**Background**

Schools and hobby shops want a wooden electric racing car that a child builds in one lesson and then drives across the classroom. The child should learn how a circuit and a drive work by putting them together. The buyer makes school science kits. It packs its kits but has no staff to assemble them. Its tooling budget covers only small tools that open straight, without side cores.

**Goals**

- On a smooth, level floor with fresh cells, the car runs at 0.75 to 1.5 m/s.
- It has no steering or remote control. Over 3 m it stays inside a lane 1 m wide.
- It runs on 3 V and takes about 0.4 W while driving.
- The path from the cells to the driven wheels stays in plain view. A child starts and stops the car by hand.
- A child builds it with no tool but scissors, and no soldering or wet glue. No joint needs a push of more than about 50 N.

**Constraints**

- Built size: at most 200 mm long, 110 mm wide and 75 mm high, with any moving part in any position.
- Mass: at most 150 g with cells.
- Supply: two AA cells to IEC LR6, each up to 14.5 mm across and 50.5 mm long. The user buys them.
- Loads: a 50 N press of the hand midway between the axles, and a 50 N knock on the nose.
- Use: indoors and dry, on hard floors.
- Wood: board arrives up to 0.2 mm over or under its nominal thickness, and differs from batch to batch.
- Volume: 10,000 kits a year.
- Cost: parts and bought items at no more than $5 a kit, without cells.

# The design

## Speed settles the drive

I take 30 mm wheels. The speed band of 0.75 to 1.5 m/s then means 480 to 955 rpm at the axle. Small 3 V motors run much faster, so the drive needs a reduction.

| Drive | Result | Verdict |
|---|---|---|
| Slow motor straight on the axle | 2,900 rpm × π × 30 mm = 4.6 m/s | too fast |
| Common 130 motor, 12,000 rpm | needs about 13:1, so two stages; stalls at 2.1 A | overloads a 1 A battery holder |
| Closed gearmotor | right speed | hides the gears and costs more |
| Slow-wound 130 motor, one open 5:1 stage | 580 rpm, 0.91 m/s loaded | chosen |

The motor is ordered by its winding: 3,600 rpm free, 2,900 rpm at 0.59 N mm, 3.5 N mm and 0.53 A stalled. At the axle the rated torque is 0.59 × 5 × 0.9 = 2.7 N mm, a pull of 0.18 N on a 15 mm radius. Rolling should take about a third of that. Stall gives 16 N mm, or 1.05 N. The cells sit over the front axle, so the rear tyres carry less than half of the car's 1.3 N and slip before the motor stalls.

## Motor on top, almost above the axle

Under the deck, a motor 15.1 mm over its flats would clear the floor by only 3.9 mm. It would also lie almost level with the axle, so any slip along the deck would change the gear centres nearly one for one.

On top, the shaft stands 14.55 mm above the axle and 4.2 mm ahead of it. Only 28% of a slip then reaches the mesh. Two cable ties hold the motor. The outer edges of their holes, 16.4 mm apart, chock the straps against the round sides of the can. This leaves 0.13 mm of slip, or 0.04 mm between centres.

The gears are module 0.5 with 10 and 50 teeth, at 15.15 mm centres. The axle has 0.05 mm of float each way in its holes, which moves the centres between 15.1 and 15.2 mm. With a normal addendum on the gear, the contact ratio at 15.2 would be 1.10. I lengthen it to 1.3 modules and get 1.34. The gear is 26 mm across, clears the floor by 2 mm and shows through a slot in the deck.

## A frame that grips without glue

One flat deck carries four upright side plates, and the axles turn in the plates. Glued axle blocks under the deck would break the rule on glue. Instead, each plate slides on sideways. A split tab on the deck enters a slot in the plate, and a notch at each end of the plate straddles the deck. Slots are 0.1 mm narrower than the board.

The board varies by 0.2 mm, so a fixed slot would be loose in one batch and too tight in the next. Laser cutting lets slots, tabs and deck waists follow each batch. A blanking die would fix them. The deck's top stays 7 mm above the axles whatever the board, so the mesh doesn't move.

Thickness comes from the hand press. Each axle takes 25 N. The weakest loaded section of the deck is 20.5 mm behind the front axle, where a triangular window leaves 17.7 mm of wood. Without help from the plates, the stress is 25 × 20.5 × 6 / (17.7 × 3²) = 19 MPa. MDF breaks at about 23 MPa or more. Board of 2.5 mm would see 24 MPa, even with the wider waist that it allows. Board of 6 mm would nearly double the frame's estimated 35 g and take the car past 150 g. I choose 3 mm.

## Axles that need no measuring

Both axles are the same smooth 2 × 75 mm rod. Each hub has a blind bore, so the child pushes the wheel until it stops. That leaves 0.4 mm of play at each side. The deck is 3 mm narrower per side in front, and a second loose ring at each front wheel makes up the difference. Six rings come out of the sheet's waste.

The axles run directly in 2.1 mm holes. In 2.2 mm holes, axles skewed fully in opposite directions would carry the car about 0.5 m aside over 3 m, which just leaves the lane. Even half of the car's weight on 2 × 3 mm of wood is only 0.11 MPa, so bushes would only add cost. Both rear wheels are fixed to one axle, so they turn at the same speed.

Hubs and gears grip by three small crush ribs at the far end of a 2.08 mm guide bore. The ribs flatten by 0.04 mm each and absorb moulding scatter better than a plain tight bore.

The gear's ribs are 1.8 mm long. At 2.2 mm the gear would need an estimated push of 55 N, which is over the limit; now it needs 55 × 1.8 / 2.2 = 45 N. If it grips as hard as it goes on, it holds 45 N × 1 mm = 45 N mm on the axle. That is 10 less than the longer ribs would hold, but well over the 16 N mm at stall.

## Circuit in plain view

A bought two-cell holder with a knife switch sits on a foam pad between the front plates. Its bays, 14.6 mm across and 52.5 mm between contacts, take the largest cells and leave 2 mm for the spring. Its 1 A rating covers the 0.53 A stall. It is ordered with a resettable fuse, which bridges a gap in the tag between the left cell's plus and the red lead. The fuse carries 0.75 A, so a stall leaves it alone, and trips at 1.5 A. Bridged motor tags would draw about 3 A from fresh cells, with an estimated 1 Ω in cells, contacts and fuse. Two loose leads cross the deck to the motor, where the child twists the stripped ends through the tags. Swapping them reverses the car.

## Pieces

| Piece | Count | Material | Process |
|---|---|---|---|
| Chassis, wing | 1 each | 3 mm MDF | laser cut |
| Front plates, rear plates | 2 each | 3 mm MDF | laser cut, left and right alike |
| Spacer rings | 6 | MDF | laser cut from waste |
| Axles | 2 | C45 steel, nickel plated | cut from drawn wire, ends chamfered |
| Wheel hubs | 4 | PP | injection moulded |
| Tyres | 4 | TPE | injection moulded |
| Spur gear, pinion | 1 each | acetal | injection moulded |
| Motor, holder with fuse, pad | 1 each | – | bought |
| Cable ties | 2 | nylon | bought |

At 40,000 hubs and tyres a year, moulds pay. Draft and one-way bores keep the hub and gear tools free of side cores. The tyre's 0.4 mm tread grooves are undercuts: the moulder must confirm that soft TPE springs out of them, or the tread must change.

## Building and repair

1. Push the gear on an axle and hold it up through the deck's slot. It is wider than the plates' holes, so it goes in before them.
2. Push on the rear and front plates, then pass the front axle through.
3. Add the rings and the wheels with their tyres. Slide the gear to the middle of its slot.
4. Press the pinion on the motor, strap the motor down and trim the ties.
5. Stick down the holder, twist on the leads, press on the wing and fit the cells.

Cells lift out by hand. Removing the motor costs two new ties.

## Check against the brief

| Target | Verdict |
|---|---|
| 0.75 to 1.5 m/s | Met on the motor's ratings: 0.91 loaded, 1.13 free |
| 3 m inside a 1 m lane | To be tested. With the axles skewed fully in their holes, in opposite directions, the car turns on a radius of 77 mm / (0.05 / 23.2 + 0.05 / 26.2) = 19 m and drifts 3² / (2 × 19) = 0.24 m; the lane leaves 0.45 m beside the car. The usual drift, and whether the axles turn freely in 2.1 mm holes, have to be tested |
| 3 V, about 0.4 W | Not shown yet: an estimated 0.12 A at rated load gives 3 V × 0.12 A = 0.36 W, but rolling should load the motor less. The running current has to be measured |
| Drive in view, hand switch | Met: cells, switch and motor lie open on the deck, the gear shows through its slot, and the wing starts 4.5 mm behind the middle of the motor's shaft |
| Scissors only, no solder or wet glue | Met: joints push, twist, strap or stick, and only the ties are cut. Whether one lesson is enough has to be tried with children |
| Pushes up to 50 N | To be tested. Estimates are 45 N for a wheel, 45 N for the gear and 32 N for the pinion; high friction raises them. The wooden joints and the tyres have no estimate yet and need one before release |
| 200 × 110 × 75 mm | Met: 171 × 95 × 60 mm, and 64 mm high with the switch blade upright |
| 150 g | Met: 131 g estimated |
| 50 N hand press | To be tested. The deck's 19 MPa, or 21 on the thinnest board, against 23 leaves little for the sharp window corners, so the rearmost triangular window under the holder must become smaller and round-cornered; the axle sees 12.5 N × 16.6 mm / 0.785 mm³ = 260 MPa, which drawn C45 bears |
| 50 N nose knock | To be tested. The nose frame narrows to about 4.3 mm beside its window and 3.5 mm behind it. The stress there has to be worked out first, and the window made smaller if it is too high |
| Board varying by 0.2 mm | Met: the joints are cut to each batch |
| $5 a kit | Not costed, and the fuse's price has still to be worked out. The single gear stage, shared axle, waste rings and identical left and right plates serve it |

Beyond the table, one hazard and one doubt remain open. Bridged motor tags short the cells while the switch is closed, and without the fuse hot cells or leads could burn a child. Tired cells may drive less than 1.5 A through such a short, which is over the holder's 1 A but need not trip the fuse. The holder must therefore be ordered for 1.5 A. How hot the cells, leads and holder get, with fresh and with tired cells, has to be tested before release. A gear at the loose end of its moulding scatter may slip on the axle if a wheel is held, which takes 16 N mm. To spin the tyres it must hold up to 0.65 N × 15 mm = 10 N mm at a friction of 1, or 22% of the usual 45. Whether the loosest gear holds both, also after creep, must be checked before the ribs' length is fixed in the mould.

design.py (build123d, millimetres) builds the pieces and their assembly, and ends with product, the parts list, where each made piece names the folder of its shop programs. Its other words: bodies: what moves as one, the first standing still; joins: how the copies of a body hold; joints: a tree, each at 0 in the pose drawn; holds_by: the pair that keeps a setting, or hand, or load; flexible: thin and springy; stops: copies that meet at the end of a range; couples: gears, screws, belts and cables; rolls: how it runs on the floor; cables: drawn only; order: each copy with the way it comes from, and how far; show: about six seconds of the product at work; along: threaded on before the wire is fixed; bends: pressed aside as the other moves; in_place: wound, tied or threaded where it sits; yearly: how many are made in a year; spec: the ratings, loads, sizes and flows of such a product; drives: what moves each axis. Part 1 of 2:

FILE: design.py
"""Wooden DIY electric racing car: a push-together kit with one motor and one spur stage.

x runs from the nose to the tail, and the gears are on the car's left, at -y.
"""
import math

from build123d import *


# ---- Fibreboard and its joints
SHEET = 3  # as measured on each batch, 2.8 to 3.2: slots, tabs and waists follow it; bearings, mesh and side play stay as they are
JOINT_GRIP = 0.1  # slots are so much smaller than what goes into them
SLOT_W = SHEET - JOINT_GRIP
LEAD_IN = 0.4  # on tabs and at the mouths of notches
CORNER_R = 1

# ---- Axles
WHEEL_D = 30
AXLE_Z = WHEEL_D / 2
AXLE_D = 2  # plain drawn wire
AXLE_L = 75
AXLE_CHAMFER = 0.3
AXLE_HOLE = 2.1  # in the plates; its clearance sets how far the axles can skew
FRONT_AXLE_X = 51.5
REAR_AXLE_X = 128.5
WHEEL_Y = 33  # the open ends of the wheels' drums
BOSS_OUT = 3.4  # from there to the end of the hub's boss, which backs the rings
SIDE_PLAY = 0.4  # at each side plate
RING_D = 6.5
RING_HOLE = 2.2
FRONT_RINGS = 2  # at each wheel; the second makes up for the narrower front waist
REAR_RINGS = 1

# ---- Push fits for a child's hand: a slip bore guides the 2 mm shaft, and three short crush ribs at its far end grip it.
GUIDE_BORE = 2.08
BORE_CHAMFER = 0.3
RIBS = 3
RIB_CREST_D = 1.92  # the circle that the crests lie on
RIB_W = 0.25
RIB_RAMP = (0.1, 0.4)  # rise and length of a rib's lead-in
HUB_RIB_L = 3.5
GEAR_RIB_L = 1.8  # 2.2 would take a push of 55 N
PINION_RIB_L = 1.8

# ---- Chassis; outlines are (x, y) of the right half
DECK_RISE = 7  # from the axles to the deck's top, which the motor lies on
DECK_TOP = AXLE_Z + DECK_RISE
DECK_Z = DECK_TOP - SHEET
AXLE_DROP = DECK_Z - AXLE_Z  # under the deck
BOSS_Y = WHEEL_Y - BOSS_OUT
FRONT_WAIST = BOSS_Y - SIDE_PLAY - (FRONT_RINGS + 1) * SHEET  # half widths where the side plates lie against the deck
REAR_WAIST = BOSS_Y - SIDE_PLAY - (REAR_RINGS + 1) * SHEET
FRONT_BAY = (29.5, 72)  # the wheel bays, from and to
REAR_BAY = (102, 151)
FRONT_TAB_X = 49.5
REAR_TAB_X = REAR_AXLE_X
TAB_W = 8
TAB_SLIT = (2.1, 7.5)  # makes two springy prongs of each tab
DECK_OUTLINE = [
    (0, 0), (10.5, 21), (7, 28.5), (16.5, 39), (FRONT_BAY[0], 39),
    (FRONT_BAY[0], FRONT_WAIST), (FRONT_BAY[1], FRONT_WAIST),
    (FRONT_BAY[1], 26), (90.5, 40.5), (104.5, 40.5), (104.5, 34), (REAR_BAY[0], 31.5),
    (REAR_BAY[0], REAR_WAIST), (REAR_BAY[1], REAR_WAIST),
    (REAR_BAY[1], 46), (159.5, 46), (171, 39), (171, 20), (161, 14),
]
NOSE_WINDOW = [(8.5, 0), (15.5, 16), (14.5, 23), (23, 27)]
FLARE_WINDOW = [(82.5, 26.5), (94.5, 36), (94.5, 26.5)]
TAIL_WINDOW = [(157.5, 19.5), (157.5, 40), (165.5, 36.5), (165.5, 22.5)]
ARROW = [(0, 0), (12, 13)]  # the three windows under the holder
ARROW_X = 26.5
ARROW_PITCH = 17.5
ARROWS = 3
GEAR_SLOT = (30.5, 6)  # length, width
GEAR_SLOT_Y = -13

# ---- Side plates; outlines are (x from the tab's middle, height over the deck's underside)
SKIRT = 9
FRONT_PLATE_OUTLINE = [(-26, -SKIRT), (28, -SKIRT), (30, 19), (16, 19), (3, 14.5), (1, 17.5), (-26, 8)]
FRONT_PLATE_WINDOW = [(-9.5, 5), (16, 5), (16, 14), (-9.5, 7.2)]
NOTCH_PLAY = 0.2
FRONT_NOTCHES = (FRONT_BAY[0] - FRONT_TAB_X + NOTCH_PLAY, FRONT_BAY[1] - FRONT_TAB_X - NOTCH_PLAY)  # the floors of the two notches
WING_ANGLE = 21
WING_SLOPE = math.tan(math.radians(WING_ANGLE))
RAMP_FOOT = (-33.5, 9.5)  # the rear plate's top edge rises from here at the wing's angle
RAMP_RUN = 66
REAR_PLATE_OUTLINE = [
    (RAMP_FOOT[0], -SKIRT), (27.5, -SKIRT), (RAMP_FOOT[0] + RAMP_RUN, RAMP_FOOT[1] + RAMP_RUN * WING_SLOPE), RAMP_FOOT,
]
REAR_PLATE_WINDOW = [(-15.5, 6.5), (17, 6.5), (18.5, 11.5), (22, 11.5), (22, 22), (-15.5, 9.5)]
REAR_NOTCHES = (-24, 21.5)
WING_TAB_W = 10
WING_TAB_RUN = 47  # from the ramp's foot to the tab's middle
WING_SEAT = (RAMP_FOOT[0] + WING_TAB_RUN, RAMP_FOOT[1] + WING_TAB_RUN * WING_SLOPE)

# ---- Wing; outlines are (x from the leading edge, y) of the right half
WING_OUTLINE = [(0, 35.5), (15, 47.5), (44, 47.5), (44, 39.5), (31.5, 33.5), (44, 0)]
WING_CORNER_R = 2
WING_SLOT_X = 13
FRONT_CHEVRON = [(3.5, 0), (12, 18), (17.5, 18), (10, 0)]
REAR_CHEVRON = [(30, 0), (22, 18), (28.5, 18), (36, 0)]
GILL = [(4.5, 34.5), (14, 43), (18.2, 43), (8.7, 34.5)]
GILL_PITCH = 6.3
GILLS = 4

# ---- Wheel; z runs outward from the drum's open end
DRAFT = 1
ROOT_R = 0.4  # in the inside corners of mouldings
POCKET_R = 0.3  # round the pockets' floors
WHEEL_W = 10.5
HUB_WALL = 1.2
DRUM_D = 25.6
DRUM_W = 7.2
RIM_D = 22
RIM_WALL = 1.1
RIM_BEVEL = 0.2
BOSS_D = 4.5
BORE_FLOOR = AXLE_L / 2 - WHEEL_Y  # the axle's end stops here
CORE_PIN = (1.1, 7.6)  # diameter and top of the hollow that takes the lump out of the centre
DISH_D = 8
DISH_DEPTH = 1.5
CENTRE_CAP = (3.6, 0.4)  # diameter, height
SPOKE_PAIRS = 5
U_POCKET_W = 4.2
U_POCKET_R = 6.7  # centre of its round end
V_POCKET_R = 5.9  # its point
V_POCKET_ANGLE = 32
LUG = (1, 0.4)  # diameter and depth of the mock wheel nuts
LUG_R = 3
TYRE_W = 10
TYRE_STRETCH = 1  # on diameter
TYRE_SHOULDER_R = 1.3
TREAD_DEPTH = 0.4
GROOVE_W = 0.5
GROOVE_PITCH = 2.2
TREAD_BLOCKS = 30

# ---- Gears, 5 : 1
MODULE = 0.5
PRESSURE_ANGLE = 20
PINION_TEETH = 10
GEAR_TEETH = 50
RATIO = GEAR_TEETH / PINION_TEETH
SHIFT = 0.3  # out on the pinion and in on the gear
# Long teeth for a motor that is strapped down: they run from 14.9 between centres, and overlap up to 15.39
PINION_DEPTH = (1, 1.6)  # addendum and dedendum, in modules
GEAR_DEPTH = (1.3, 1.4)
BACKLASH = 0.1  # taken off the gear's teeth
TOOTH_ROOT = 0.15  # height of the rounding at the bottom of each gap
MESH_PLAY = 0.15  # contact ratio 1.42 with the axle up in its holes, and 1.34 with it down
CENTRES = MODULE * (PINION_TEETH + GEAR_TEETH) / 2 + MESH_PLAY
PINION_W = 8
PINION_Y = -11  # its inner face
PINION_VENT = 1.2  # beyond the shoulder that the shaft's end stops on
GEAR_W = 2.5
GEAR_Y = GEAR_SLOT_Y - GEAR_W / 2  # its flat face; it is slid to the middle of the deck's slot
GEAR_WEB = 1.4
GEAR_RIM_D = 20.6  # inside
GEAR_BOSS = (5, 5.5)  # diameter, and length from the flat face
GEAR_COLLAR = (4.5, 0.6)  # diameter, and height over the flat face
GEAR_DIMPLE = (1.6, 0.4)  # diameter, depth
GEAR_DIMPLE_R = 5.5

# ---- Motor, 130 frame; z runs along the shaft from the can's front, and the tags stand up at +y
MOTOR_D = 20.1
MOTOR_FLATS = 15.1
CAN_L = 20
CAN_WALL = 0.6
CAN_EDGE_R = 0.9
CAN_TAB = (2.4, 2)  # width and length of the two tabs that hold the cap
CAP_L = 5
CAP_WALL = 1
CAP_EDGE_R = 0.6
CAP_BOSS = (10, 2)
CAP_RECESS = (4, 0.8)  # in that boss, round the shaft
TAG_PAD = (12, 3.6, 0.7)  # on the cap's upper flat, where the tags come out
MOTOR_BOSS = (6.1, 1.6)
SHAFT_D = 2
SHAFT_OUT = 9.5
SHAFT_CHAMFER = 0.2
SHAFT_BACK = CAN_L + CAP_L + CAP_BOSS[1] + 0.5
BEARING_BORE = 2.04
BUSH_L = 2
MAGNET = (13.8, 11, 12.5)  # bore, width, length
HAIRPIN = (9.8, 14.5, 0.6)  # width, length and wire of the magnets' spring
ROTOR_Z = -9.5  # middle of stack and magnets
STACK = (13, 8)
STACK_HUB_D = 4.6
POLE_W = 2
SHOE = (1, 2)  # thickness of the pole shoes and the gap between them
COIL = (2.4, 4.8, 1.2)  # from and to which radius it is wound, and how thick
COIL_WIRE = 0.12  # 4.9 m and 7.5 ohm a coil: 5 ohm in delta, 5.6 with the brushes
POLES = 3
COMMUTATOR = (4, 5)
COMMUTATOR_Z = -18.5  # its front
SEGMENT_T = 0.3
RISER_R = 3  # where the coils' ends are hooked on
END_PLAY = 0.15  # at each end of the rotor
BRUSH_Z = -CAN_L - 2
BRUSH = (0.2, 2)  # the strip's section
BRUSH_KNEE = 5.5  # where it leaves its seat and leans in
BRUSH_TOE = (1, -2)  # from and to where it lies along the commutator
BRUSH_PRESS = 0.1
TAG_X = 5
TAG_OUT = 3
TAG_EYE = 1.2
MOTOR_Y = -6.5  # the can's front
MOTOR_Z = DECK_TOP + MOTOR_FLATS / 2
MESH_ANGLE = 180 - math.degrees(math.asin((MOTOR_Z - AXLE_Z) / CENTRES))  # from the axle to the motor, over +x
MOTOR_X = REAR_AXLE_X + CENTRES * math.cos(math.radians(MESH_ANGLE))

# ---- Cable ties, 2.5 x 100
TIE_W = 2.5
TIE_T = 1
TIE_HEAD = (5, 4.7, 3.6)
TIE_HEAD_X = 2
TIE_TAIL = 3
TIE_YS = (-1, 11)
TIE_HOLE = (2.2, 3.5)
# The holes' far edges hold the straps against the can's round sides, as chocks: the motor can shift only 0.13 along the deck
TIE_SPAN = 16.4  # over both holes of one tie
TIE_WEB = TIE_SPAN - 2 * TIE_HOLE[0]  # the deck between them

# ---- Two AA cells, IEC LR6, 14.5 x 50.5 at most; z runs from the minus end. The buyer fits them
CELL = (14.3, 50.3)
CELL_BUTTON = (5.1, 1.2)
CELL_EDGE_R = 0.5

# ---- Their holder; the origin is under its middle
HOLDER = (58, 32, 15)
HOLDER_X = 40
HOLDER_SHOULDER_R = 6
CELL_BAY_D = 14.6
CELL_Y = 7.5
CELL_Z = 8.3
HOLDER_MOUTH = 26.6
FINGER_GAP = (22, 8.5)  # length, and height of its sill
HOLDER_RIB = (1, 45, 3.5)
HOLDER_HOLE = 2.2
REAR_WALL = 1.2
FRONT_WALL = 3  # doubled, with the switch in the slot between
SWITCH_SLOT = 1.4
SWITCH_X = -HOLDER[0] / 2 + FRONT_WALL / 2
SLOT_FLOOR = 4  # under the rivets
SLOT_END = 3  # beyond the pivot
LEAD_HOLE = (3.6, 2)
LEAD_Z = 2.4
LEAD_Y = 0.9
LEAD_D = 1.2
LEAD_TAG_RUN = (CELL_Y - LEAD_Y, CELL_Z - LEAD_Z)
LEAD_TAG_ANGLE = math.degrees(math.atan2(LEAD_TAG_RUN[1], LEAD_TAG_RUN[0]))
RIVET_D = 2
RIVET_HEAD = (4.6, 0.4)
CONTACT_DISC = (7.6, 0.3)
CONTACT_PIP = (3, 0.5)
STRIP = 0.2  # lead tags and switch jaw
FUSE = (3.2, 1.6, 0.7)  # a resettable chip across a gap in the red lead's tag
FUSE_GAP = 1.2
FUSE_X = 5.8  # from the rivet to the chip's middle, clear of the contact disc
SPRING_WIRE = 0.5
SPRING_R = (3.4, 1.9)
SPRING_ROOM = HOLDER[0] - FRONT_WALL - REAR_WALL - STRIP - 2 * CONTACT_DISC[1] - CONTACT_PIP[1] - CELL[1]  # a cell presses it to this from 8
SPRING_PRESS = 0.2  # drawn so far into the cell
SPRING_TURNS = 3
SPRING_FOOT = (0.75, 1.25)  # turns at which its eye ends and at which it starts to rise
SPRING_GRIP = 0.03
BLADE_L = 30
BLADE_T = 0.5
BLADE_R = (2.5, 3)  # at the eye and at the tip
BLADE_OPEN = 26  # over level, where it is shut
BLADE_UPRIGHT = 94  # against the end of its slot
BLADE_EYE_D = 4
BLADE_NOTCH = 2.7
JAW_W = 4
JAW_HEIGHTS = (0.9, 1.9, 2.5)  # of its knee, nip and lip over the rivet
JAW_FLARE = 0.15
JAW_ROOT = 2  # how deep the jaws stand in the slot's floor
JAW_NIP = 0.3  # between the two jaws, less than the blade
PAD = (40, 25, 1)  # foam tape under the holder
HOLDER_Z = DECK_TOP + PAD[2]

UP = (Align.CENTER, Align.CENTER, Align.MIN)
DOWN = (Align.CENTER, Align.CENTER, Align.MAX)


def both_sides(half):
    """The whole outline from its right half."""
    return half + [(x, -y) for x, y in reversed(half) if y]


def left(outline):
    return [(x, -y) for x, y in reversed(outline)]


def shape(outline, radius=0, sharp_at=()):
    """A polygon with rounded corners; those at the half widths in sharp_at stay sharp."""
    with BuildSketch(mode=Mode.PRIVATE) as sketch:
        with BuildLine():
            Polyline(*outline, close=True)
        make_face()
        if radius:
            fillet([v for v in sketch.vertices() if all(abs(abs(v.Y) - y) > 0.01 for y in sharp_at)], radius)
    face = sketch.face()
    return face if face.normal_at().Z > 0 else -face


def tab(width):
    """A tab that stands one sheet high on the x axis."""
    w = width / 2
    return shape([(-w, 0), (w, 0), (w, SHEET - LEAD_IN), (w - LEAD_IN, SHEET), (LEAD_IN - w, SHEET), (-w, SHEET - LEAD_IN)])


def make_chassis():
    tabs = [
        Location((x, side * waist), 90 - side * 90)
        for x, waist in ((FRONT_TAB_X, FRONT_WAIST), (REAR_TAB_X, REAR_WAIST))
        for side in (1, -1)
    ]
    with BuildPart() as chassis:
        with BuildSketch():
            add(shape(both_sides(DECK_OUTLINE), CORNER_R, sharp_at=(FRONT_WAIST, REAR_WAIST)))
            with Locations(*tabs):
                add(tab(TAB_W))
                with Locations((0, SHEET)):
                    Rectangle(*TAB_SLIT, align=(Align.CENTER, Align.MAX), mode=Mode.SUBTRACT)
            for window in (both_sides(NOSE_WINDOW), FLARE_WINDOW, left(FLARE_WINDOW), TAIL_WINDOW, left(TAIL_WINDOW)):
                add(shape(window), mode=Mode.SUBTRACT)
            with Locations(*[(ARROW_X + k * ARROW_PITCH, 0) for k in range(ARROWS)]):
                add(shape(both_sides(ARROW)), mode=Mode.SUBTRACT)
            with Locations((REAR_AXLE_X, GEAR_SLOT_Y)):
                Rectangle(*GEAR_SLOT, mode=Mode.SUBTRACT)
            with Locations(*[(MOTOR_X + side * (TIE_WEB + TIE_HOLE[0]) / 2, y) for y in TIE_YS for side in (1, -1)]):
                Rectangle(*TIE_HOLE, mode=Mode.SUBTRACT)
        extrude(amount=SHEET)
    return chassis.part


def side_plate(outline, window, notches, axle_x):
    """What both side plates have: a window, the slot for the deck's tab, a notch at each end, and the axle's bearing."""
    with BuildSketch(mode=Mode.PRIVATE) as plate:
        add(shape(outline, CORNER_R))
        add(shape(window, CORNER_R / 2), mode=Mode.SUBTRACT)
        with Locations((0, SHEET / 2)):
            Rectangle(TAB_W - JOINT_GRIP, SLOT_W, mode=Mode.SUBTRACT)
        for floor, way in zip(notches, (Align.MAX, Align.MIN)):
            with Locations((floor, SHEET / 2)):
                Rectangle(5 * SHEET, SLOT_W, align=(way, Align.CENTER), mode=Mode.SUBTRACT)
        mouths = [v for v in plate.vertices() if -0.01 < v.Y < SHEET and not notches[0] - 1 < v.X < notches[1] + 1]
        chamfer(mouths, LEAD_IN)
        with Locations((axle_x, -AXLE_DROP)):
            Circle(AXLE_HOLE / 2, mode=Mode.SUBTRACT)
    return plate.sketch


def make_front_plate():
    with BuildPart() as plate:
        extrude(side_plate(FRONT_PLATE_OUTLINE, FRONT_PLATE_WINDOW, FRONT_NOTCHES, FRONT_AXLE_X - FRONT_TAB_X), SHEET)
    return plate.part


def make_rear_plate():
    with BuildPart() as plate:
        extrude(side_plate(REAR_PLATE_OUTLINE, REAR_PLATE_WINDOW, REAR_NOTCHES, REAR_AXLE_X - REAR_TAB_X), SHEET)
        with BuildSketch():
            with Locations(Location(WING_SEAT, WING_ANGLE)):
                add(tab(WING_TAB_W))
        extrude(amount=SHEET)
    return plate.part


def make_wing():
    with BuildPart() as wing:
        with BuildSketch():
            add(shape(both_sides(WING_OUTLINE), WING_CORNER_R))
            for chevron in (FRONT_CHEVRON, REAR_CHEVRON):
                add(shape(both_sides(chevron)), mode=Mode.SUBTRACT)
            with Locations(*[(k * GILL_PITCH, 0) for k in range(GILLS)]):
                add(shape(GILL), mode=Mode.SUBTRACT)
                add(shape(left(GILL)), mode=Mode.SUBTRACT)
            with Locations(*[(WING_SLOT_X, side * (REAR_WAIST + SHEET / 2)) for side in (1, -1)]):
                Rectangle(WING_TAB_W - JOINT_GRIP, SLOT_W, mode=Mode.SUBTRACT)
        extrude(amount=SHEET)
    return wing.part


def make_spacer_ring():
    """Slips on the axle and lies loose between a side plate and the hub's boss."""
    with BuildPart() as ring:
        with BuildSketch():
            Circle(RING_D / 2)
        extrude(amount=SHEET)
        Hole(RING_HOLE / 2)
    return ring.part


def make_axle():
    """One smooth rod for front and rear, which goes in either way round."""
    with BuildPart() as axle:
        Cylinder(AXLE_D / 2, AXLE_L)
        chamfer(axle.edges().filter_by(GeomType.CIRCLE), AXLE_CHAMFER)
    return axle.part


def crush_ribs(length):
    """The ribs of a push fit stand on z = 0, and the shaft comes down on their ramps."""
    crest, root = RIB_CREST_D / 2, GUIDE_BORE / 2 + BORE_CHAMFER
    with BuildPart(mode=Mode.PRIVATE) as ribs:
        with BuildSketch(Plane.XZ):
            add(shape([(crest, 0), (root, 0), (root, length + RIB_RAMP[1]), (crest + RIB_RAMP[0], length + RIB_RAMP[1]), (crest, length)]))
        revolve(axis=Axis.Z)
        with BuildSketch(), PolarLocations(crest, RIBS):
            Rectangle(crest, RIB_W)
        extrude(amount=2 * length, mode=Mode.INTERSECT)
    return ribs.part


def bore_mouths(part):
    return part.edges().filter_by(GeomType.CIRCLE).filter_by(lambda e: abs(e.radius - GUIDE_BORE / 2) < 1e-4)


def lean(height):
    """How far a drafted wall leans over that height."""
    return height * math.tan(math.radians(DRAFT))


def tyre_seat(less=0):
    """(r, z) of the hub's outside, from the drum's open end over its shoulder to the rim's edge."""
    drum, rim = (DRUM_D - less) / 2, (RIM_D - less) / 2
    top = drum - lean(DRUM_W)
    return [(drum, 0), (top, DRUM_W - LEAD_IN), (top - LEAD_IN, DRUM_W), (rim, DRUM_W), (rim - lean(WHEEL_W - DRUM_W), WHEEL_W)]


def make_wheel_hub():
    bore, pin, boss = GUIDE_BORE / 2, CORE_PIN[0] / 2, BOSS_D / 2
    well, web, centre = RIM_D / 2 - RIM_WALL, DRUM_W - HUB_WALL, WHEEL_W - DISH_DEPTH
    inside, cap, cap_top = DRUM_D / 2 - HUB_WALL, CENTRE_CAP[0] / 2, centre + CENTRE_CAP[1]
    face = [
        (well + RIM_BEVEL, WHEEL_W), (well - RIM_BEVEL, WHEEL_W - 2 * RIM_BEVEL),
        (DISH_D / 2, centre), (cap, centre), (cap - CENTRE_CAP[1], cap_top), (0, cap_top),
    ]
    hole = [
        (0, CORE_PIN[1]), (pin - lean(CORE_PIN[1] - BORE_FLOOR), CORE_PIN[1]), (pin, BORE_FLOOR),
        (bore, BORE_FLOOR), (bore, BORE_CHAMFER - BOSS_OUT), (bore + BORE_CHAMFER, -BOSS_OUT),
    ]
    hollow = [(boss, -BOSS_OUT), (boss + lean(web + BOSS_OUT), web), (inside - lean(web), web), (inside, 0)]
    with BuildPart() as hub:
        with BuildSketch(Plane.XZ) as section:
            add(shape(tyre_seat() + face + hole + hollow))
            roots = [*hollow[1:3], (RIM_D / 2, DRUM_W)]
            fillet([section.vertices().sort_by_distance((*corner, 0))[0] for corner in roots], ROOT_R)
        revolve(axis=Axis.Z)
        # Five U-shaped and five pointed pockets leave five forked spokes
        with BuildSketch(Plane.XY.offset(WHEEL_W)) as pockets:
            with PolarLocations(U_POCKET_R + well / 2, SPOKE_PAIRS):
                SlotCenterToCenter(well, U_POCKET_W)
            with PolarLocations(V_POCKET_R, SPOKE_PAIRS, start_angle=180 / SPOKE_PAIRS):
                spread = well / 2 * math.tan(math.radians(V_POCKET_ANGLE))
                add(shape([(0, 0), (well / 2, -spread), (well / 2, spread)]))
            Circle(well, mode=Mode.INTERSECT)
            fillet([v for v in pockets.vertices() if not U_POCKET_R < math.hypot(v.X, v.Y) < well - RIM_WALL], ROOT_R)
        extrude(amount=DRUM_W - WHEEL_W, taper=DRAFT, mode=Mode.SUBTRACT)
        floors = hub.edges().filter_by_position(Axis.Z, DRUM_W - 0.01, DRUM_W + 0.01)
        fillet([e for e in floors if math.hypot((e @ 0.5).X, (e @ 0.5).Y) < well], POCKET_R)
        with Locations((0, 0, centre)), PolarLocations(LUG_R, SPOKE_PAIRS, start_angle=180 / SPOKE_PAIRS):
            Cylinder(LUG[0] / 2, LUG[1], align=DOWN, mode=Mode.SUBTRACT)
        with Locations(Location((0, 0, BORE_FLOOR), (180, 0, 0))):
            add(crush_ribs(HUB_RIB_L))
    return hub.part


def make_tyre():
    """Drawn with its bore as moulded, before it is stretched over the hub"""
    r, middle = WHEEL_D / 2, WHEEL_W / 2
    rows = [0, middle - GROOVE_PITCH, middle, middle + GROOVE_PITCH, WHEEL_W]
    with BuildPart() as tyre:
        with BuildSketch(Plane.XZ) as section:
            add(shape([*tyre_seat(TYRE_STRETCH), (r, WHEEL_W), (r, 0)]))
            with Locations((r, middle)):
                Rectangle(WHEEL_D, TYRE_W, mode=Mode.INTERSECT)
            fillet(section.vertices().group_by(Axis.X)[-1], TYRE_SHOULDER_R)
            with Locations(*[(r, z) for z in rows[1:-1]]):
                Rectangle(2 * TREAD_DEPTH, GROOVE_W, mode=Mode.SUBTRACT)
        revolve(axis=Axis.Z)
        # Cross grooves, staggered from row to row
        for k, (start, end) in enumerate(zip(rows, rows[1:])):
            with Locations((0, 0, start)), PolarLocations(r, TREAD_BLOCKS, start_angle=(k % 2 + 0.5) * 180 / TREAD_BLOCKS):
                Box(1.5 * TREAD_DEPTH, GROOVE_W, end - start, align=UP, mode=Mode.SUBTRACT)
    return tyre.part


def toothed(teeth, shift, depth, thinning=0):
    """The face of an involute spur gear, with a tooth on +x."""
    alpha, pitch = math.radians(PRESSURE_ANGLE), MODULE * teeth / 2
    base, tip, root = pitch * math.cos(alpha), pitch + MODULE * (depth[0] + shift), pitch - MODULE * (depth[1] - shift)
    thick = MODULE * (math.pi / 2 + 2 * shift * math.tan(alpha)) - thinning
    foot = max(base, root + TOOTH_ROOT)

    def flank(radius, side, tooth):
        roll = math.acos(min(base / radius, 1))
        angle = 2 * math.pi * tooth / teeth + side * (thick / (2 * pitch) + math.tan(alpha) - alpha - math.tan(roll) + roll)
        return radius * math.cos(angle), radius * math.sin(angle)

    with BuildSketch(mode=Mode.PRIVATE) as gear:
        with BuildLine():
            for k in range(teeth):
                for side in (-1, 1):
                    ThreePointArc(*[flank(radius, side, k) for radius in (foot, (foot + tip) / 2, tip)])
                Line(flank(tip, -1, k), flank(tip, 1, k))
                ThreePointArc(flank(foot, 1, k), flank(root, 0, k + 0.5), flank(foot, -1, k + 1))
        make_face()
    return gear.sketch


def make_spur_gear():
    """The axle enters at the long boss; the ribs lie under the teeth."""
    collar, height = GEAR_COLLAR[0] / 2, GEAR_COLLAR[1]
    with BuildPart() as gear:
        extrude(toothed(GEAR_TEETH, -SHIFT, GEAR_DEPTH, BACKLASH), GEAR_W, dir=(0, 0, 1))
        with Locations((0, 0, GEAR_WEB)):
            Cone(GEAR_RIM_D / 2 - lean(GEAR_W), GEAR_RIM_D / 2, GEAR_W - GEAR_WEB, align=UP, mode=Mode.SUBTRACT)
            Cone(GEAR_BOSS[0] / 2, GEAR_BOSS[0] / 2 - lean(GEAR_BOSS[1]), GEAR_BOSS[1] - GEAR_WEB, align=UP)
        fillet(gear.edges().filter_by_position(Axis.Z, GEAR_WEB - 0.01, GEAR_WEB + 0.01).filter_by(GeomType.CIRCLE), ROOT_R)
        Cone(collar - lean(height), collar, height, align=DOWN)
        Hole(GUIDE_BORE / 2)
        chamfer(bore_mouths(gear), BORE_CHAMFER)
        add(crush_ribs(GEAR_RIB_L))
        with Locations((GEAR_DIMPLE_R, 0, 0)):
            Cylinder(GEAR_DIMPLE[0] / 2, GEAR_DIMPLE[1], align=UP, mode=Mode.SUBTRACT)
    return gear.part


def make_pinion():
    seat = PINION_Y - (MOTOR_Y - SHAFT_OUT)
    with BuildPart() as pinion:
        extrude(toothed(PINION_TEETH, SHIFT, PINION_DEPTH), PINION_W, dir=(0, 0, 1))
        Cylinder(GUIDE_BORE / 2, seat, align=UP, mode=Mode.SUBTRACT)
        chamfer(bore_mouths(pinion).sort_by(Axis.Z)[0], BORE_CHAMFER)
        Hole(PINION_VENT / 2)
        with Locations(Location((0, 0, seat), (180, 0, 0))):
            add(crush_ribs(PINION_RIB_L))
    return pinion.part


# ---- The motor is bought whole

def can_section(z, less=0):
    """The can's outline at z, less that much all round."""
    with BuildSketch(Plane.XY.offset(z), mode=Mode.PRIVATE) as section:
        Circle(MOTOR_D / 2 - less)
        Rectangle(2 * MOTOR_D, MOTOR_FLATS - 2 * less, mode=Mode.INTERSECT)
    return section.sketch


def can_tabs():
    with BuildSketch(Plane.XY.offset(-CAN_L), mode=Mode.PRIVATE) as tabs:
        Circle(MOTOR_D / 2)
        Circle(MOTOR_D / 2 - CAN_WALL, mode=Mode.SUBTRACT)
        Rectangle(2 * MOTOR_D, CAN_TAB[0], mode=Mode.INTERSECT)
    return tabs.sketch


def make_motor_can():
    with BuildPart() as can:
        extrude(can_section(0), -CAN_L)
        fillet(can.faces().sort_by(Axis.Z)[-1].edges(), CAN_EDGE_R)
        extrude(can_section(-CAN_WALL, CAN_WALL), -CAN_L, mode=Mode.SUBTRACT)
        extrude(can_tabs(), -CAN_TAB[1])
        Cylinder(MOTOR_BOSS[0] / 2, MOTOR_BOSS[1], align=UP)
        with Locations((0, 0, MOTOR_BOSS[1] - CAN_WALL)):
            Cylinder(MOTOR_BOSS[0] / 2 - CAN_WALL, BUSH_L, align=DOWN, mode=Mode.SUBTRACT)
            Cylinder(0.75 * SHAFT_D, CAN_WALL, align=UP, mode=Mode.SUBTRACT)
    return can.part


def make_motor_bush():
    with BuildPart() as bush:
        with Locations((0, 0, MOTOR_BOSS[1] - CAN_WALL)):
            Cylinder(MOTOR_BOSS[0] / 2 - CAN_WALL, BUSH_L, align=DOWN)
            Cylinder(BEARING_BORE / 2, BUSH_L, align=DOWN, mode=Mode.SUBTRACT)
    return bush.part


def make_motor_cap():
    back = -CAN_L - CAP_L
    with BuildPart() as cap:
        extrude(can_section(-CAN_L), -CAP_L)
        extrude(can_section(-CAN_L, CAN_WALL), CAP_WALL)  # the spigot in the can
        extrude(can_section(back + CAP_WALL, CAN_WALL + CAP_WALL), CAP_L, mode=Mode.SUBTRACT)
        extrude(can_tabs(), -CAN_TAB[1], mode=Mode.SUBTRACT)
        with Locations((0, 0, back)):
            Cylinder(CAP_BOSS[0] / 2, CAP_BOSS[1], align=DOWN)
        fillet(cap.faces().sort_by(Axis.Z)[0].edges(), CAP_EDGE_R)
        with Locations((0, 0, back - CAP_BOSS[1])):
            Cylinder(CAP_RECESS[0] / 2, CAP_RECESS[1], align=UP, mode=Mode.SUBTRACT)
        Hole(BEARING_BORE / 2)
        with BuildSketch(Plane.XZ.offset(-MOTOR_FLATS / 2)), Locations((0, BRUSH_Z)):
            RectangleRounded(*TAG_PAD[:2], CAP_EDGE_R)
        extrude(amount=-TAG_PAD[2])
        with Locations(*[(side * TAG_X, MOTOR_FLATS / 2, BRUSH_Z) for side in (1, -1)]):
            Box(BRUSH[0], 2 * (CAN_WALL + CAP_WALL), BRUSH[1], mode=Mode.SUBTRACT)  # the brushes' seats
    return cap.part


def make_motor_brush():
    """A copper leaf that lies on the commutator; its outer end is the tag."""
    top, seat, toe = MOTOR_FLATS / 2 + TAG_OUT, TAG_X - BRUSH[0] / 2, COMMUTATOR[0] / 2 - BRUSH_PRESS
    inner = [(seat, top), (seat, BRUSH_KNEE), (toe, BRUSH_TOE[0]), (toe, BRUSH_TOE[1])]
    with BuildPart() as brush:
        with BuildSketch():
            add(shape(inner + [(x + BRUSH[0], y) for x, y in reversed(inner)]))
        extrude(amount=BRUSH[1] / 2, both=True)
        with Locations(Location((TAG_X, top - TAG_EYE, 0), (0, 90, 0))):
            Cylinder(TAG_EYE / 2, 1, mode=Mode.SUBTRACT)
    return brush.part


def make_motor_magnet():
    with BuildPart() as magnet:
        with BuildSketch(Plane.XY.offset(ROTOR_Z)):
            Circle(MOTOR_D / 2 - CAN_WALL)
            Circle(MAGNET[0] / 2, mode=Mode.SUBTRACT)
            Rectangle(MOTOR_D, MAGNET[1], align=(Align.MIN, Align.CENTER), mode=Mode.INTERSECT)
        extrude(amount=MAGNET[2] / 2, both=True)
    return magnet.part


def make_magnet_spring():
    """A wire hairpin whose legs wedge the magnets apart."""
    width, length, wire = HAIRPIN
    x, y, tips = width / 2, (MAGNET[1] + wire) / 2, ROTOR_Z + MAGNET[2] / 2
    with BuildPart() as spring:
        with BuildLine() as path:
            FilletPolyline((-x, y, tips), (-x, y, tips - length), (x, y, tips - length), (x, y, tips), radius=2.5 * wire)
        with BuildSketch(Plane.XY.offset(tips)), Locations((-x, y)):
            Circle(wire / 2)
        sweep(path=path.line)
    return spring.part


def make_motor_shaft():
    with BuildPart() as shaft:
        with Locations((0, 0, SHAFT_OUT)):
            Cylinder(SHAFT_D / 2, SHAFT_OUT + SHAFT_BACK, align=DOWN)
        chamfer(shaft.edges().filter_by(GeomType.CIRCLE), SHAFT_CHAMFER)
    return shaft.part


def make_rotor_stack():
    r = STACK[0] / 2
    with BuildPart() as stack:
        with BuildSketch(Plane.XY.offset(ROTOR_Z)):
            Circle(r)
            Circle(r - SHOE[0], mode=Mode.SUBTRACT)
            with PolarLocations(r, POLES, start_angle=180 / POLES):
                Rectangle(r, SHOE[1], mode=Mode.SUBTRACT)
            with PolarLocations((r - SHOE[0] / 2) / 2, POLES):
                Rectangle(r - SHOE[0] / 2, POLE_W)
            Circle(STACK_HUB_D / 2)
            Circle(SHAFT_D / 2, mode=Mode.SUBTRACT)
        extrude(amount=STACK[1] / 2, both=True)
    return stack.part


def make_rotor_coils():
    with BuildPart() as coil:
        with BuildSketch(Plane.YZ.offset(COIL[0])), Locations((0, ROTOR_Z)):
            RectangleRounded(POLE_W + 2 * COIL[2], STACK[1] + 3 * COIL[2], 1.5 * COIL[2])
            Rectangle(POLE_W, STACK[1], mode=Mode.SUBTRACT)
        extrude(amount=COIL[1] - COIL[0])
        for side in (1, -1):
            for z, angle in ((ROTOR_Z - STACK[1] / 2 - COIL[2] / 2, 20), (COMMUTATOR_Z, 180 / POLES - 3)):
                with BuildSketch(Plane.XY.offset(z)), PolarLocations(RISER_R, 1, start_angle=side * angle):
                    Circle(COIL_WIRE / 2)
            loft()
    with BuildPart() as coils:
        with PolarLocations(0, POLES):
            add(coil.part)
    return coils.part


def make_commutator_core():
    front, back = ROTOR_Z - STACK[1] / 2, -CAN_L - CAP_L + CAP_WALL + END_PLAY
    with BuildPart() as core:
        with Locations((0, 0, front)):
            Cylinder(COMMUTATOR[0] / 2 - SEGMENT_T, front - back, align=DOWN)
            Cylinder(COMMUTATOR[0] / 2, front - COMMUTATOR_Z, align=DOWN)
            Hole(SHAFT_D / 2)
    return core.part


def make_commutator_segments():
    with BuildPart() as segments:
        with BuildSketch(Plane.XY.offset(COMMUTATOR_Z)):
            Circle(COMMUTATOR[0] / 2)
            Circle(COMMUTATOR[0] / 2 - SEGMENT_T, mode=Mode.SUBTRACT)
            with PolarLocations(COMMUTATOR[0] / 2, POLES):
                Rectangle(1, SEGMENT_T, mode=Mode.SUBTRACT)
        extrude(amount=-COMMUTATOR[1])
        with Locations((0, 0, COMMUTATOR_Z)), PolarLocations(RISER_R + SEGMENT_T, POLES, start_angle=180 / POLES):
            Box(RISER_R - COMMUTATOR[0] / 2 + 1.5 * SEGMENT_T, 1, SEGMENT_T, align=(Align.MAX, Align.CENTER, Align.MAX))
    return segments.part


def make_thrust_sleeve():
    """Between the stack and the front bush."""
    front = ROTOR_Z + STACK[1] / 2
    with BuildPart() as sleeve:
        with BuildSketch(Plane.XY.offset(front)):
            Circle(SHAFT_D)
            Circle(SHAFT_D / 2, mode=Mode.SUBTRACT)
        extrude(amount=MOTOR_BOSS[1] - CAN_WALL - BUSH_L - front - END_PLAY)
    return sleeve.part


def make_cable_tie():
    """Drawn tight round the motor and the deck between its two holes, with the tail cut short."""
    top = MOTOR_FLATS / 2
    chock = math.sqrt((MOTOR_D / 2 + TIE_T) ** 2 - top ** 2)  # where the strap leaves the can for the hole
    slant = (chock - TIE_T - TIE_WEB / 2) / SHEET

    def legs(half_width, low, high):
        """A wedge that widens up through the deck; low and high are over the deck's underside."""
        side = [(half_width + slant * z, z - top - SHEET) for z in (low, high)]
        return shape(side + [(-x, z) for x, z in reversed(side)])

    with BuildPart() as tie:
        with BuildSketch(Plane.XZ) as band:
            Circle(MOTOR_D / 2 + TIE_T)
            Rectangle(2 * MOTOR_D, MOTOR_FLATS + 2 * TIE_T, mode=Mode.INTERSECT)
            add(legs(TIE_WEB / 2 + TIE_T, -TIE_T, SHEET))
            fillet(band.vertices().group_by(Axis.Y)[0], TIE_T)
            add(legs(TIE_WEB / 2, 0, SHEET + TIE_T), mode=Mode.SUBTRACT)
            add(can_section(0), mode=Mode.SUBTRACT)
        extrude(amount=TIE_W / 2, both=True)
        with BuildSketch(Plane.XY.offset(top)), Locations((TIE_HEAD_X, 0)):
            RectangleRounded(*TIE_HEAD[:2], TIE_T)
        extrude(amount=TIE_HEAD[2])
        with Locations((TIE_HEAD_X, 0, top + TIE_HEAD[2])):
            Box(2 * TIE_T, TIE_W, TIE_T / 2, align=DOWN, mode=Mode.SUBTRACT)  # the mouth of the head
        with Locations((TIE_HEAD_X, 0, top)):
            Box(TIE_T, TIE_W, TIE_HEAD[2] + TIE_TAIL, align=UP)  # the tail
    return tie.part


# ---- The holder is bought whole, with its contacts, knife switch, fuse and leads

def make_holder_tray():
    length, width, height = HOLDER
    bay = length - FRONT_WALL - REAR_WALL
    with BuildPart() as tray:
        with BuildSketch(Plane.YZ) as outside:
            Rectangle(width, height, align=(Align.CENTER, Align.MIN))
            fillet(outside.vertices().group_by(Axis.Y)[-1], HOLDER_SHOULDER_R)
            fillet(outside.vertices().group_by(Axis.Y)[0], 1)
        extrude(amount=length / 2, both=True)
        # The side walls curl over the cells, and so keep them in
        with BuildSketch(Plane.YZ.offset(FRONT_WALL - length / 2)), Locations((0, CELL_Z)):
            SlotCenterToCenter(2 * CELL_Y, CELL_BAY_D)
            Rectangle(HOLDER_MOUTH, height, align=(Align.CENTER, Align.MIN))
        extrude(amount=bay, mode=Mode.SUBTRACT)
        with Locations((0, 0, FINGER_GAP[1])):
            Box(FINGER_GAP[0], width, height, align=UP, mode=Mode.SUBTRACT)
        Box(HOLDER_RIB[1], HOLDER_RIB[0], HOLDER_RIB[2], align=UP)
        with Locations((0, CELL_Y), (0, -CELL_Y)):
            Hole(HOLDER_HOLE / 2)
        with Locations((SWITCH_X, CELL_Y + SLOT_END, CELL_Z - SLOT_FLOOR)):
            Box(SWITCH_SLOT, width, height, align=(Align.CENTER, Align.MAX, Align.MIN), mode=Mode.SUBTRACT)
        with Locations(*[(SWITCH_X + side * (SWITCH_SLOT - STRIP) / 2, -CELL_Y, CELL_Z - SLOT_FLOOR) for side in (1, -1)]):
            Box(STRIP, JAW_W, JAW_ROOT, align=DOWN, mode=Mode.SUBTRACT)
        with BuildSketch(Plane.YZ), Locations((CELL_Y, CELL_Z), (-CELL_Y, CELL_Z)):
            Circle(RIVET_D / 2)
        extrude(amount=length, both=True, mode=Mode.SUBTRACT)
        with BuildSketch(Plane.YZ.offset(length / 2)), Locations((0, LEAD_Z)):
            SlotOverall(*LEAD_HOLE)
        extrude(amount=-REAR_WALL, mode=Mode.SUBTRACT)
    return tray.part


def rivet(grip):
    """An eyelet along z, from the wall's outer face; its inner head is the cell's contact."""
    with BuildPart() as eyelet:
        Cylinder(RIVET_HEAD[0] / 2, RIVET_HEAD[1], align=DOWN)
        fillet(eyelet.faces().sort_by(Axis.Z)[0].edges(), 0.3)
        Cylinder(RIVET_D / 2, grip, align=UP)
        with Locations((0, 0, grip)):
            Cylinder(CONTACT_DISC[0] / 2, CONTACT_DISC[1], align=UP)
            Cylinder(CONTACT_PIP[0] / 2, CONTACT_DISC[1] + CONTACT_PIP[1], align=UP)
        Cylinder(RIVET_D / 3, 2 * REAR_WALL, mode=Mode.SUBTRACT)
    return eyelet.part


def make_lead_rivet():
    return rivet(REAR_WALL + STRIP)


def make_switch_rivet():
    return rivet(FRONT_WALL)


def make_lead_tag():
    """Runs from under a rear rivet's head to the hole where the leads leave."""
    reach = math.hypot(*LEAD_TAG_RUN)
    with BuildPart() as tag:
        with BuildSketch():
            Circle(RIVET_HEAD[0] / 2)
            with Locations((reach / 2, 0)):
                SlotCenterToCenter(reach, LEAD_D)
            Circle(RIVET_D / 2, mode=Mode.SUBTRACT)
        extrude(amount=STRIP / 2, both=True)
    return tag.part


def make_fuse_tag():
    """The red lead's tag, parted under the fuse, which carries the current across the gap."""
    plain = make_lead_tag()
    with BuildPart() as tag:
        add(plain)
        with Locations((FUSE_X, 0, STRIP / 2)):
            Box(*FUSE, align=UP)
        with Locations((FUSE_X, 0, 0)):
            Box(FUSE_GAP, 2 * LEAD_D, STRIP, mode=Mode.SUBTRACT)
    return tag.part


def make_cell_spring():
    """Its eye is crimped round the rivet's head; it spirals out flat and then rises in a cone, which the cell presses nearly flat."""
    wire, height, steps = SPRING_WIRE / 2, SPRING_ROOM + SPRING_PRESS - SPRING_WIRE, 16
    eye = CONTACT_PIP[0] / 2 + wire - SPRING_GRIP

    def along(turn):
        spread = min(max((turn - SPRING_FOOT[0]) / (SPRING_FOOT[1] - SPRING_FOOT[0]), 0), 1)
        risen = max(turn - SPRING_FOOT[1], 0) / SPRING_TURNS
        radius = eye + (SPRING_R[0] - eye) * spread + (SPRING_R[1] - SPRING_R[0]) * risen
        return radius * math.cos(2 * math.pi * turn), radius * math.sin(2 * math.pi * turn), wire + height * risen

    with BuildPart() as spring:
        with BuildLine():
            coil = Spline(*[along(k / steps) for k in range(int(steps * (SPRING_FOOT[1] + SPRING_TURNS)) + 1)])
        with BuildSketch(Plane(coil @ 0, z_dir=coil % 0)):
            Circle(wire)
        sweep(path=coil)
    return spring.part


def make_switch_blade():
    """Turns on one front rivet, and comes down astride the other."""
    with BuildPart() as blade:
        with BuildSketch():
            Circle(BLADE_R[0])
            add(shape(both_sides([(0, BLADE_R[0]), (BLADE_L, BLADE_R[1])])))
            with Locations((BLADE_L, 0)):
                Circle(BLADE_R[1])
            with Locations((2 * CELL_Y, RIVET_D / 2 - BLADE_NOTCH)):
                SlotOverall(2 * BLADE_NOTCH, BLADE_NOTCH, rotation=90, mode=Mode.SUBTRACT)
        extrude(amount=BLADE_T / 2, both=True)
        Cylinder(BLADE_EYE_D / 2, SWITCH_SLOT)
        Hole(RIVET_D / 2)
    return blade.part


def make_switch_jaw():
    """One of two spring leaves that face each other in the slot, on the second front rivet; the blade spreads their lips."""
    wall, nip = SWITCH_SLOT / 2, JAW_NIP / 2 + STRIP
    back = [(-SLOT_FLOOR - JAW_ROOT, wall), *zip(JAW_HEIGHTS, (wall, nip, nip + JAW_FLARE))]
    with BuildPart() as jaw:
        with BuildSketch(Plane.ZX):
            add(shape(back + [(z, x - STRIP) for z, x in reversed(back)]))
        extrude(amount=JAW_W / 2, both=True)
        Cylinder(RIVET_D / 2, SWITCH_SLOT, rotation=(0, 90, 0), mode=Mode.SUBTRACT)
    return jaw.part


def make_aa_cell():
    with BuildPart() as cell:
        Cylinder(CELL[0] / 2, CELL[1] - CELL_BUTTON[1], align=UP)
        fillet(cell.edges().filter_by(GeomType.CIRCLE), CELL_EDGE_R)
        Cylinder(CELL_BUTTON[0] / 2, CELL[1], align=UP)
        fillet(cell.faces().sort_by(Axis.Z)[-1].edges(), CELL_EDGE_R)
    return cell.part


def make_foam_pad():
    with BuildPart() as pad:
        Box(*PAD, align=UP)
    return pad.part

# ---- Places
TO_LEFT, TO_RIGHT = (90, 0, 0), (-90, 0, 0)  # these turn a piece's z to -y and to +y
SIDES = ((-1, TO_LEFT), (1, TO_RIGHT))
AXLES = ((FRONT_AXLE_X, FRONT_RINGS), (REAR_AXLE_X, REAR_RINGS))
WHEELS = [Location((x, side * WHEEL_Y, AXLE_Z), turn) for x, rings in AXLES for side, turn in SIDES]
# The rings lie against each hub's boss; a wheel that is pushed right home leaves the side play
RINGS = [
    Location((x, side * (BOSS_Y - k * SHEET), AXLE_Z), turn) for x, rings in AXLES for k in range(rings, 0, -1) for side, turn in SIDES
]
WING = Location((REAR_TAB_X + WING_SEAT[0], 0, DECK_Z + WING_SEAT[1]), (0, -WING_ANGLE, 0)) * Pos(-WING_SLOT_X, 0, 0)
MOTOR = Location((MOTOR_X, MOTOR_Y, MOTOR_Z), TO_LEFT)
ARMATURE = MOTOR * Rot(0, 0, 90 / POLES)  # at rest with each brush on a segment
TRAY = Pos(HOLDER_X, 0, HOLDER_Z)
FRONT_RIVETS = [TRAY * Location((-HOLDER[0] / 2, side * CELL_Y, CELL_Z), (0, 90, 0)) for side in (1, -1)]
REAR_RIVETS = [TRAY * Location((HOLDER[0] / 2, side * CELL_Y, CELL_Z), (0, -90, 0)) for side in (1, -1)]
SPRINGS = [FRONT_RIVETS[1] * Pos(0, 0, FRONT_WALL + CONTACT_DISC[1]), REAR_RIVETS[0] * Pos(0, 0, REAR_WALL + STRIP + CONTACT_DISC[1])]
CELLS = [place * Pos(0, 0, SPRING_ROOM) for place in SPRINGS]  # minus ends on the springs: the left cell's in front, the right one's behind
LEAD_TAGS = [
    place * Location((0, 0, REAR_WALL + STRIP / 2), (0, 0, -side * (90 + LEAD_TAG_ANGLE))) for place, side in zip(REAR_RIVETS, (1, -1))
]
PIVOT = (HOLDER_X + SWITCH_X, CELL_Y, HOLDER_Z + CELL_Z)
BLADE = Location(Plane(PIVOT, x_dir=(0, -1, 0), z_dir=(-1, 0, 0))) * Rot(0, 0, BLADE_OPEN)

if __name__ == "__main__":
    front_plate, rear_plate, ring, cell = make_front_plate(), make_rear_plate(), make_spacer_ring(), make_aa_cell()
    axle, hub, tyre, tie, jaw = make_axle(), make_wheel_hub(), make_tyre(), make_cable_tie(), make_switch_jaw()
    brush, magnet = make_motor_brush(), make_motor_magnet()
    switch_rivet, lead_rivet, lead_tag, cell_spring = make_switch_rivet(), make_lead_rivet(), make_lead_tag(), make_cell_spring()
    assembly = Compound(children=[
        Pos(0, 0, DECK_Z) * make_chassis(),  # Chassis-1
        *[Location((FRONT_TAB_X, y, DECK_Z), TO_LEFT) * front_plate for y in (-FRONT_WAIST, FRONT_WAIST + SHEET)],  # Front plate
        *[Location((REAR_TAB_X, y, DECK_Z), TO_LEFT) * rear_plate for y in (-REAR_WAIST, REAR_WAIST + SHEET)],  # Rear plate
        WING * make_wing(),  # Wing-1
        Location((FRONT_AXLE_X, 0, AXLE_Z), TO_RIGHT) * axle,  # Front axle-1
        Location((REAR_AXLE_X, 0, AXLE_Z), TO_RIGHT) * axle,  # Rear axle-1
        *[place * ring for place in RINGS],  # Spacer ring
        *[place * hub for place in WHEELS],  # Wheel hub
        *[place * tyre for place in WHEELS],  # Tyre
        Location((REAR_AXLE_X, GEAR_Y, AXLE_Z), (-90, 0, -MESH_ANGLE)) * make_spur_gear(),  # Spur gear-1
        Location((MOTOR_X, PINION_Y, MOTOR_Z), (90, 0, MESH_ANGLE + 180 / PINION_TEETH)) * make_pinion(),  # Pinion-1
        MOTOR * make_motor_can(),  # Motor can-1
        MOTOR * make_motor_cap(),  # Motor cap-1
        MOTOR * make_motor_bush(),  # Motor bush-1
        *[MOTOR * Location((0, 0, BRUSH_Z), (0, turn, 0)) * brush for turn in (0, 180)],  # Motor brush
        *[MOTOR * Rot(0, 0, turn) * magnet for turn in (0, 180)],  # Motor magnet
        MOTOR * make_magnet_spring(),  # Magnet spring-1
        MOTOR * make_motor_shaft(),  # Motor shaft-1
        ARMATURE * make_rotor_stack(),  # Rotor stack-1
        ARMATURE * make_rotor_coils(),  # Rotor coils-1
        ARMATURE * make_commutator_core(),  # Commutator core-1
        ARMATURE * make_commutator_segments(),  # Commutator segments-1
        MOTOR * make_thrust_sleeve(),  # Thrust sleeve-1
        *[Pos(MOTOR_X, y, MOTOR_Z) * tie for y in TIE_YS],  # Cable tie
        Pos(HOLDER_X, 0, DECK_TOP) * make_foam_pad(),  # Foam pad-1
        TRAY * make_holder_tray(),  # Holder tray-1
        *[place * switch_rivet for place in FRONT_RIVETS],  # Switch rivet
        *[place * lead_rivet for place in REAR_RIVETS],  # Lead rivet
        LEAD_TAGS[0] * lead_tag,  # Lead tag-1
        LEAD_TAGS[1] * make_fuse_tag(),  # Fuse tag-1
        *[place * cell_spring for place in SPRINGS],  # Cell spring
        *[Location((PIVOT[0], -CELL_Y, PIVOT[2]), (0, 0, turn)) * jaw for turn in (0, 180)],  # Switch jaw
        BLADE * make_switch_blade(),  # Switch blade-1
        *[place * cell for place in CELLS],  # AA cell
    ])


def copies(name, *numbers):
    return [f"{name}-{n}" for n in numbers]


def motor_part(material, finish, grams, **more):
    return {"bought": "small brushed DC motor 130, 3 V, 3600 rpm, 0.53 A stalled", "material": material, "finish": finish, "grams": grams, **more}


def holder_part(material, finish, grams, **more):
    return {"bought": "battery holder 2 x AA with knife switch, 0.75 A resettable fuse and leads, 3 V, 1 A", "material": material, "finish": finish, "grams": grams, **more}


def lead(finish, points):
    """A loose lead on the frame, which runs smoothly through its points."""
    legs = [(Vector(b) - Vector(a)).normalized() for a, b in zip(points, points[1:])]
    ways = [(a + b).normalized() for a, b in zip(legs[:1] + legs, legs + legs[-1:])]
    return {"d": LEAD_D, "finish": finish, "through": [["frame", list(point), list(way)] for point, way in zip(points, ways)]}


STATOR = ["Motor can-1", "Motor cap-1", "Motor bush-1", *copies("Motor brush", 1, 2), *copies("Motor magnet", 1, 2), "Magnet spring-1"]
ROTOR = ["Motor shaft-1", "Rotor stack-1", "Rotor coils-1", "Commutator core-1", "Commutator segments-1", "Thrust sleeve-1"]
CELL_HOLDER = [
    "Holder tray-1", "Switch blade-1", "Lead tag-1", "Fuse tag-1",
    *[copy for name in ("Switch jaw", "Switch rivet", "Lead rivet", "Cell spring") for copy in copies(name, 1, 2)],
]
HOLDER_END = HOLDER_X + HOLDER[0] / 2
LEAD_START = HOLDER_END - REAR_WALL
TAG_Y, TAG_Z = MOTOR_Y - BRUSH_Z, MOTOR_Z + MOTOR_FLATS / 2 + TAG_OUT - TAG_EYE
# Both leads cross the deck and the motor, turn under the wing, and lose their spare length in a loop.
# Their ends are stripped 6 mm and twisted back through the tags' eyes, too short to meet; they are drawn ending there
RED_LEAD = [
    (LEAD_START, -LEAD_Y, HOLDER_Z + LEAD_Z), (HOLDER_END + 4, -LEAD_Y, HOLDER_Z + LEAD_Z), (86, -2, 25.5), (99, -1, 26), (108, 1, 31),
    (115, 2.2, 37), (124, 2.2, 39), (134, 2.5, 38), (141, 7.5, 36), (140.5, 16, 35.5), (132, 20.5, 36.5), (120, 21.5, 37),
    (113, 20.5, 37.5), (110, 16, 38.5), (112.5, 11.5, 40.5), (118.5, 11.5, 41.5), (123.5, 14.5, 40.5), (MOTOR_X + TAG_X, TAG_Y, TAG_Z),
]
BLACK_LEAD = [
    (LEAD_START, LEAD_Y, HOLDER_Z + LEAD_Z), (HOLDER_END + 4, LEAD_Y, HOLDER_Z + LEAD_Z - 0.5), (80, -3, 23.3), (88, -10, 23.2),
    (98, -14, 23.5), (107, -9, 28), (114.5, -5, 36.5), (123, -4.5, 39), (131, -4.5, 38.5), (137, -3, 36), (139, 1.5, 34.5),
    (136, 6, 35.5), (131, 6.5, 38.2), (124, 6, 39), (117.5, 4.5, 38.5), (111.5, 4.5, 36.5), (108.5, 9, 35), (110.5, 14, 35.5),
    (115.5, 15.5, 37.8), (MOTOR_X - TAG_X, TAG_Y, TAG_Z),
]
MESH_WAY = [math.cos(math.radians(MESH_ANGLE)), 0, math.sin(math.radians(MESH_ANGLE))]
WING_WAY = [-math.sin(math.radians(WING_ANGLE)), 0, math.cos(math.radians(WING_ANGLE))]
MESH_EFFICIENCY = 0.9
# The motor is ordered by its slow winding: the common 130 of 12000 rpm stalls at 2.1 A, which is more than the holder bears
MOTOR_LOADED = (0.00059, 2900)  # N m and rpm
MOTOR_STALL = 0.0035  # N m
HAND = 50  # N, a child's full push
CELL_WAY = [(-1.1, 3), (-5, 21)]  # (y, z) from the right cell's place: into the gap between the tray's lip and the other cell, and out

product = {
    "name": "Wooden DIY electric racing car kit",
    "yearly": 10000,
    "pieces": {
        "Chassis": {"folder": "chassis", "material": "MDF", "finish": "MDF"},
        "Front plate": {"folder": "front_plate", "material": "MDF", "finish": "MDF"},
        "Rear plate": {"folder": "rear_plate", "material": "MDF", "finish": "MDF"},
        "Wing": {"folder": "wing", "material": "MDF", "finish": "MDF"},
        "Spacer ring": {"folder": "spacer_ring", "material": "MDF", "finish": "MDF"},
        "Front axle": {"folder": "axle", "material": "steel C45", "finish": "nickel"},
        "Rear axle": {"folder": "axle", "material": "steel C45", "finish": "nickel"},
        "Wheel hub": {"folder": "wheel_hub", "material": "PP", "finish": "#f8680f plastic"},
        "Tyre": {"folder": "tyre", "material": "TPE", "finish": "black rubber"},
        "Spur gear": {"folder": "spur_gear", "material": "acetal (POM)", "finish": "#ff8420 plastic"},
        "Pinion": {"folder": "pinion", "material": "acetal (POM)", "finish": "#ff8420 plastic"},
        "Motor can": motor_part("steel", "zinc steel", 5.9),
        "Motor cap": motor_part("nylon", "#dcd0a8 plastic", 0.9),
        "Motor bush": motor_part("bronze", "bronze", 0.2),
        "Motor brush": motor_part("phosphor bronze", "copper", 0.05, flexible=True),
        "Motor magnet": motor_part("ferrite", "dark grey plastic", 1.9),
        "Magnet spring": motor_part("spring steel", "steel", 0.1),
        "Motor shaft": motor_part("steel", "steel", 0.9),
        "Rotor stack": motor_part("electrical steel", "steel", 3.7),
        "Rotor coils": motor_part("copper", "copper", 1.5),
        "Commutator core": motor_part("nylon", "white plastic", 0.1),
        "Commutator segments": motor_part("copper", "copper", 0.15),
        "Thrust sleeve": motor_part("nylon", "white plastic", 0.05),
        "Cable tie": {"bought": "cable tie 2.5 x 100, nylon, 80 N", "material": "pa66", "finish": "natural white nylon", "grams": 0.3, "flexible": True},
        "Foam pad": {"bought": "double-sided adhesive foam pad 40 x 25 x 1", "material": "foam", "finish": "white foam", "grams": 0.2},
        "AA cell": {"bought": "alkaline cell AA, IEC LR6, 1.5 V", "material": "steel", "finish": "black paint", "grams": 23},
        "Holder tray": holder_part("ABS", "black plastic", 5.5),
        "Switch rivet": holder_part("brass", "nickel", 0.25),
        "Lead rivet": holder_part("brass", "nickel", 0.2),
        "Lead tag": holder_part("brass", "nickel", 0.04),
        "Fuse tag": holder_part("brass", "nickel", 0.06),
        "Cell spring": holder_part("spring steel", "nickel", 0.12, flexible=True),
        "Switch jaw": holder_part("phosphor bronze", "nickel", 0.05, flexible=True),
        "Switch blade": holder_part("steel", "nickel", 0.75),
    },
    "bodies": {
        "frame": ["Chassis-1"],
        "front wheels": ["Front axle-1", *copies("Spacer ring", 1, 2, 3, 4), *copies("Wheel hub", 1, 2), *copies("Tyre", 1, 2)],
        "rear wheels": ["Rear axle-1", "Spur gear-1", *copies("Spacer ring", 5, 6), *copies("Wheel hub", 3, 4), *copies("Tyre", 3, 4)],
        "rotor": [*ROTOR, "Pinion-1"],
        "blade": ["Switch blade-1"],
    },
    "joins": [
        *[[plate, "Chassis-1", "press"] for plate in copies("Front plate", 1, 2) + copies("Rear plate", 1, 2)],
        *[["Wing-1", plate, "press"] for plate in copies("Rear plate", 1, 2)],
        *[[hub, "Front axle-1", "press"] for hub in copies("Wheel hub", 1, 2)],
        *[[hub, "Rear axle-1", "press"] for hub in copies("Wheel hub", 3, 4)],
        *[[f"Tyre-{n}", f"Wheel hub-{n}", "press"] for n in (1, 2, 3, 4)],
        ["Spur gear-1", "Rear axle-1", "press"],
        ["Pinion-1", "Motor shaft-1", "press"],
        *[[strap, held, "tie"] for strap in copies("Cable tie", 1, 2) for held in ("Motor can-1", "Chassis-1")],
        ["Cell spring-1", "Switch rivet-2", "crimp"],
        ["Cell spring-2", "Lead rivet-1", "crimp"],
        *[[cell, "Holder tray-1", "snap"] for cell in copies("AA cell", 1, 2)],
        # No glue is spread: the pad is self-adhesive on both faces
        *[["Foam pad-1", face, "glue"] for face in ("Chassis-1", "Holder tray-1")],
    ],
    "joints": [
        {"name": "front axle", "type": "hinge", "on": "frame", "moves": "front wheels", "at": [FRONT_AXLE_X, 0, AXLE_Z], "axis": [0, -1, 0]},
        {"name": "rear axle", "type": "hinge", "on": "frame", "moves": "rear wheels", "at": [REAR_AXLE_X, 0, AXLE_Z], "axis": [0, -1, 0]},
        {"name": "motor", "type": "hinge", "on": "frame", "moves": "rotor", "at": [MOTOR_X, MOTOR_Y, MOTOR_Z], "axis": [0, -1, 0]},
        {"name": "switch", "type": "hinge", "on": "frame", "moves": "blade", "at": list(PIVOT), "axis": [-1, 0, 0],
         "range": [-BLADE_OPEN, BLADE_UPRIGHT - BLADE_OPEN], "holds_by": ["Switch blade-1", "Switch rivet-1"]},
    ],
    "stops": [
        {"joint": "switch", "at": -BLADE_OPEN, "between": ["Switch blade-1", "Switch rivet-2"]},
        {"joint": "switch", "at": BLADE_UPRIGHT - BLADE_OPEN, "between": ["Switch blade-1", "Holder tray-1"]},
    ],
    "bends": [
        *[[leaf, "Switch blade-1"] for leaf in copies("Switch jaw", 1, 2)],
        *[[leaf, "Commutator segments-1"] for leaf in copies("Motor brush", 1, 2)],
    ],
    "couples": [{"follows": "motor", "drive": "rear axle", "ratio": -RATIO, "between": ["Pinion-1", "Spur gear-1"]}],
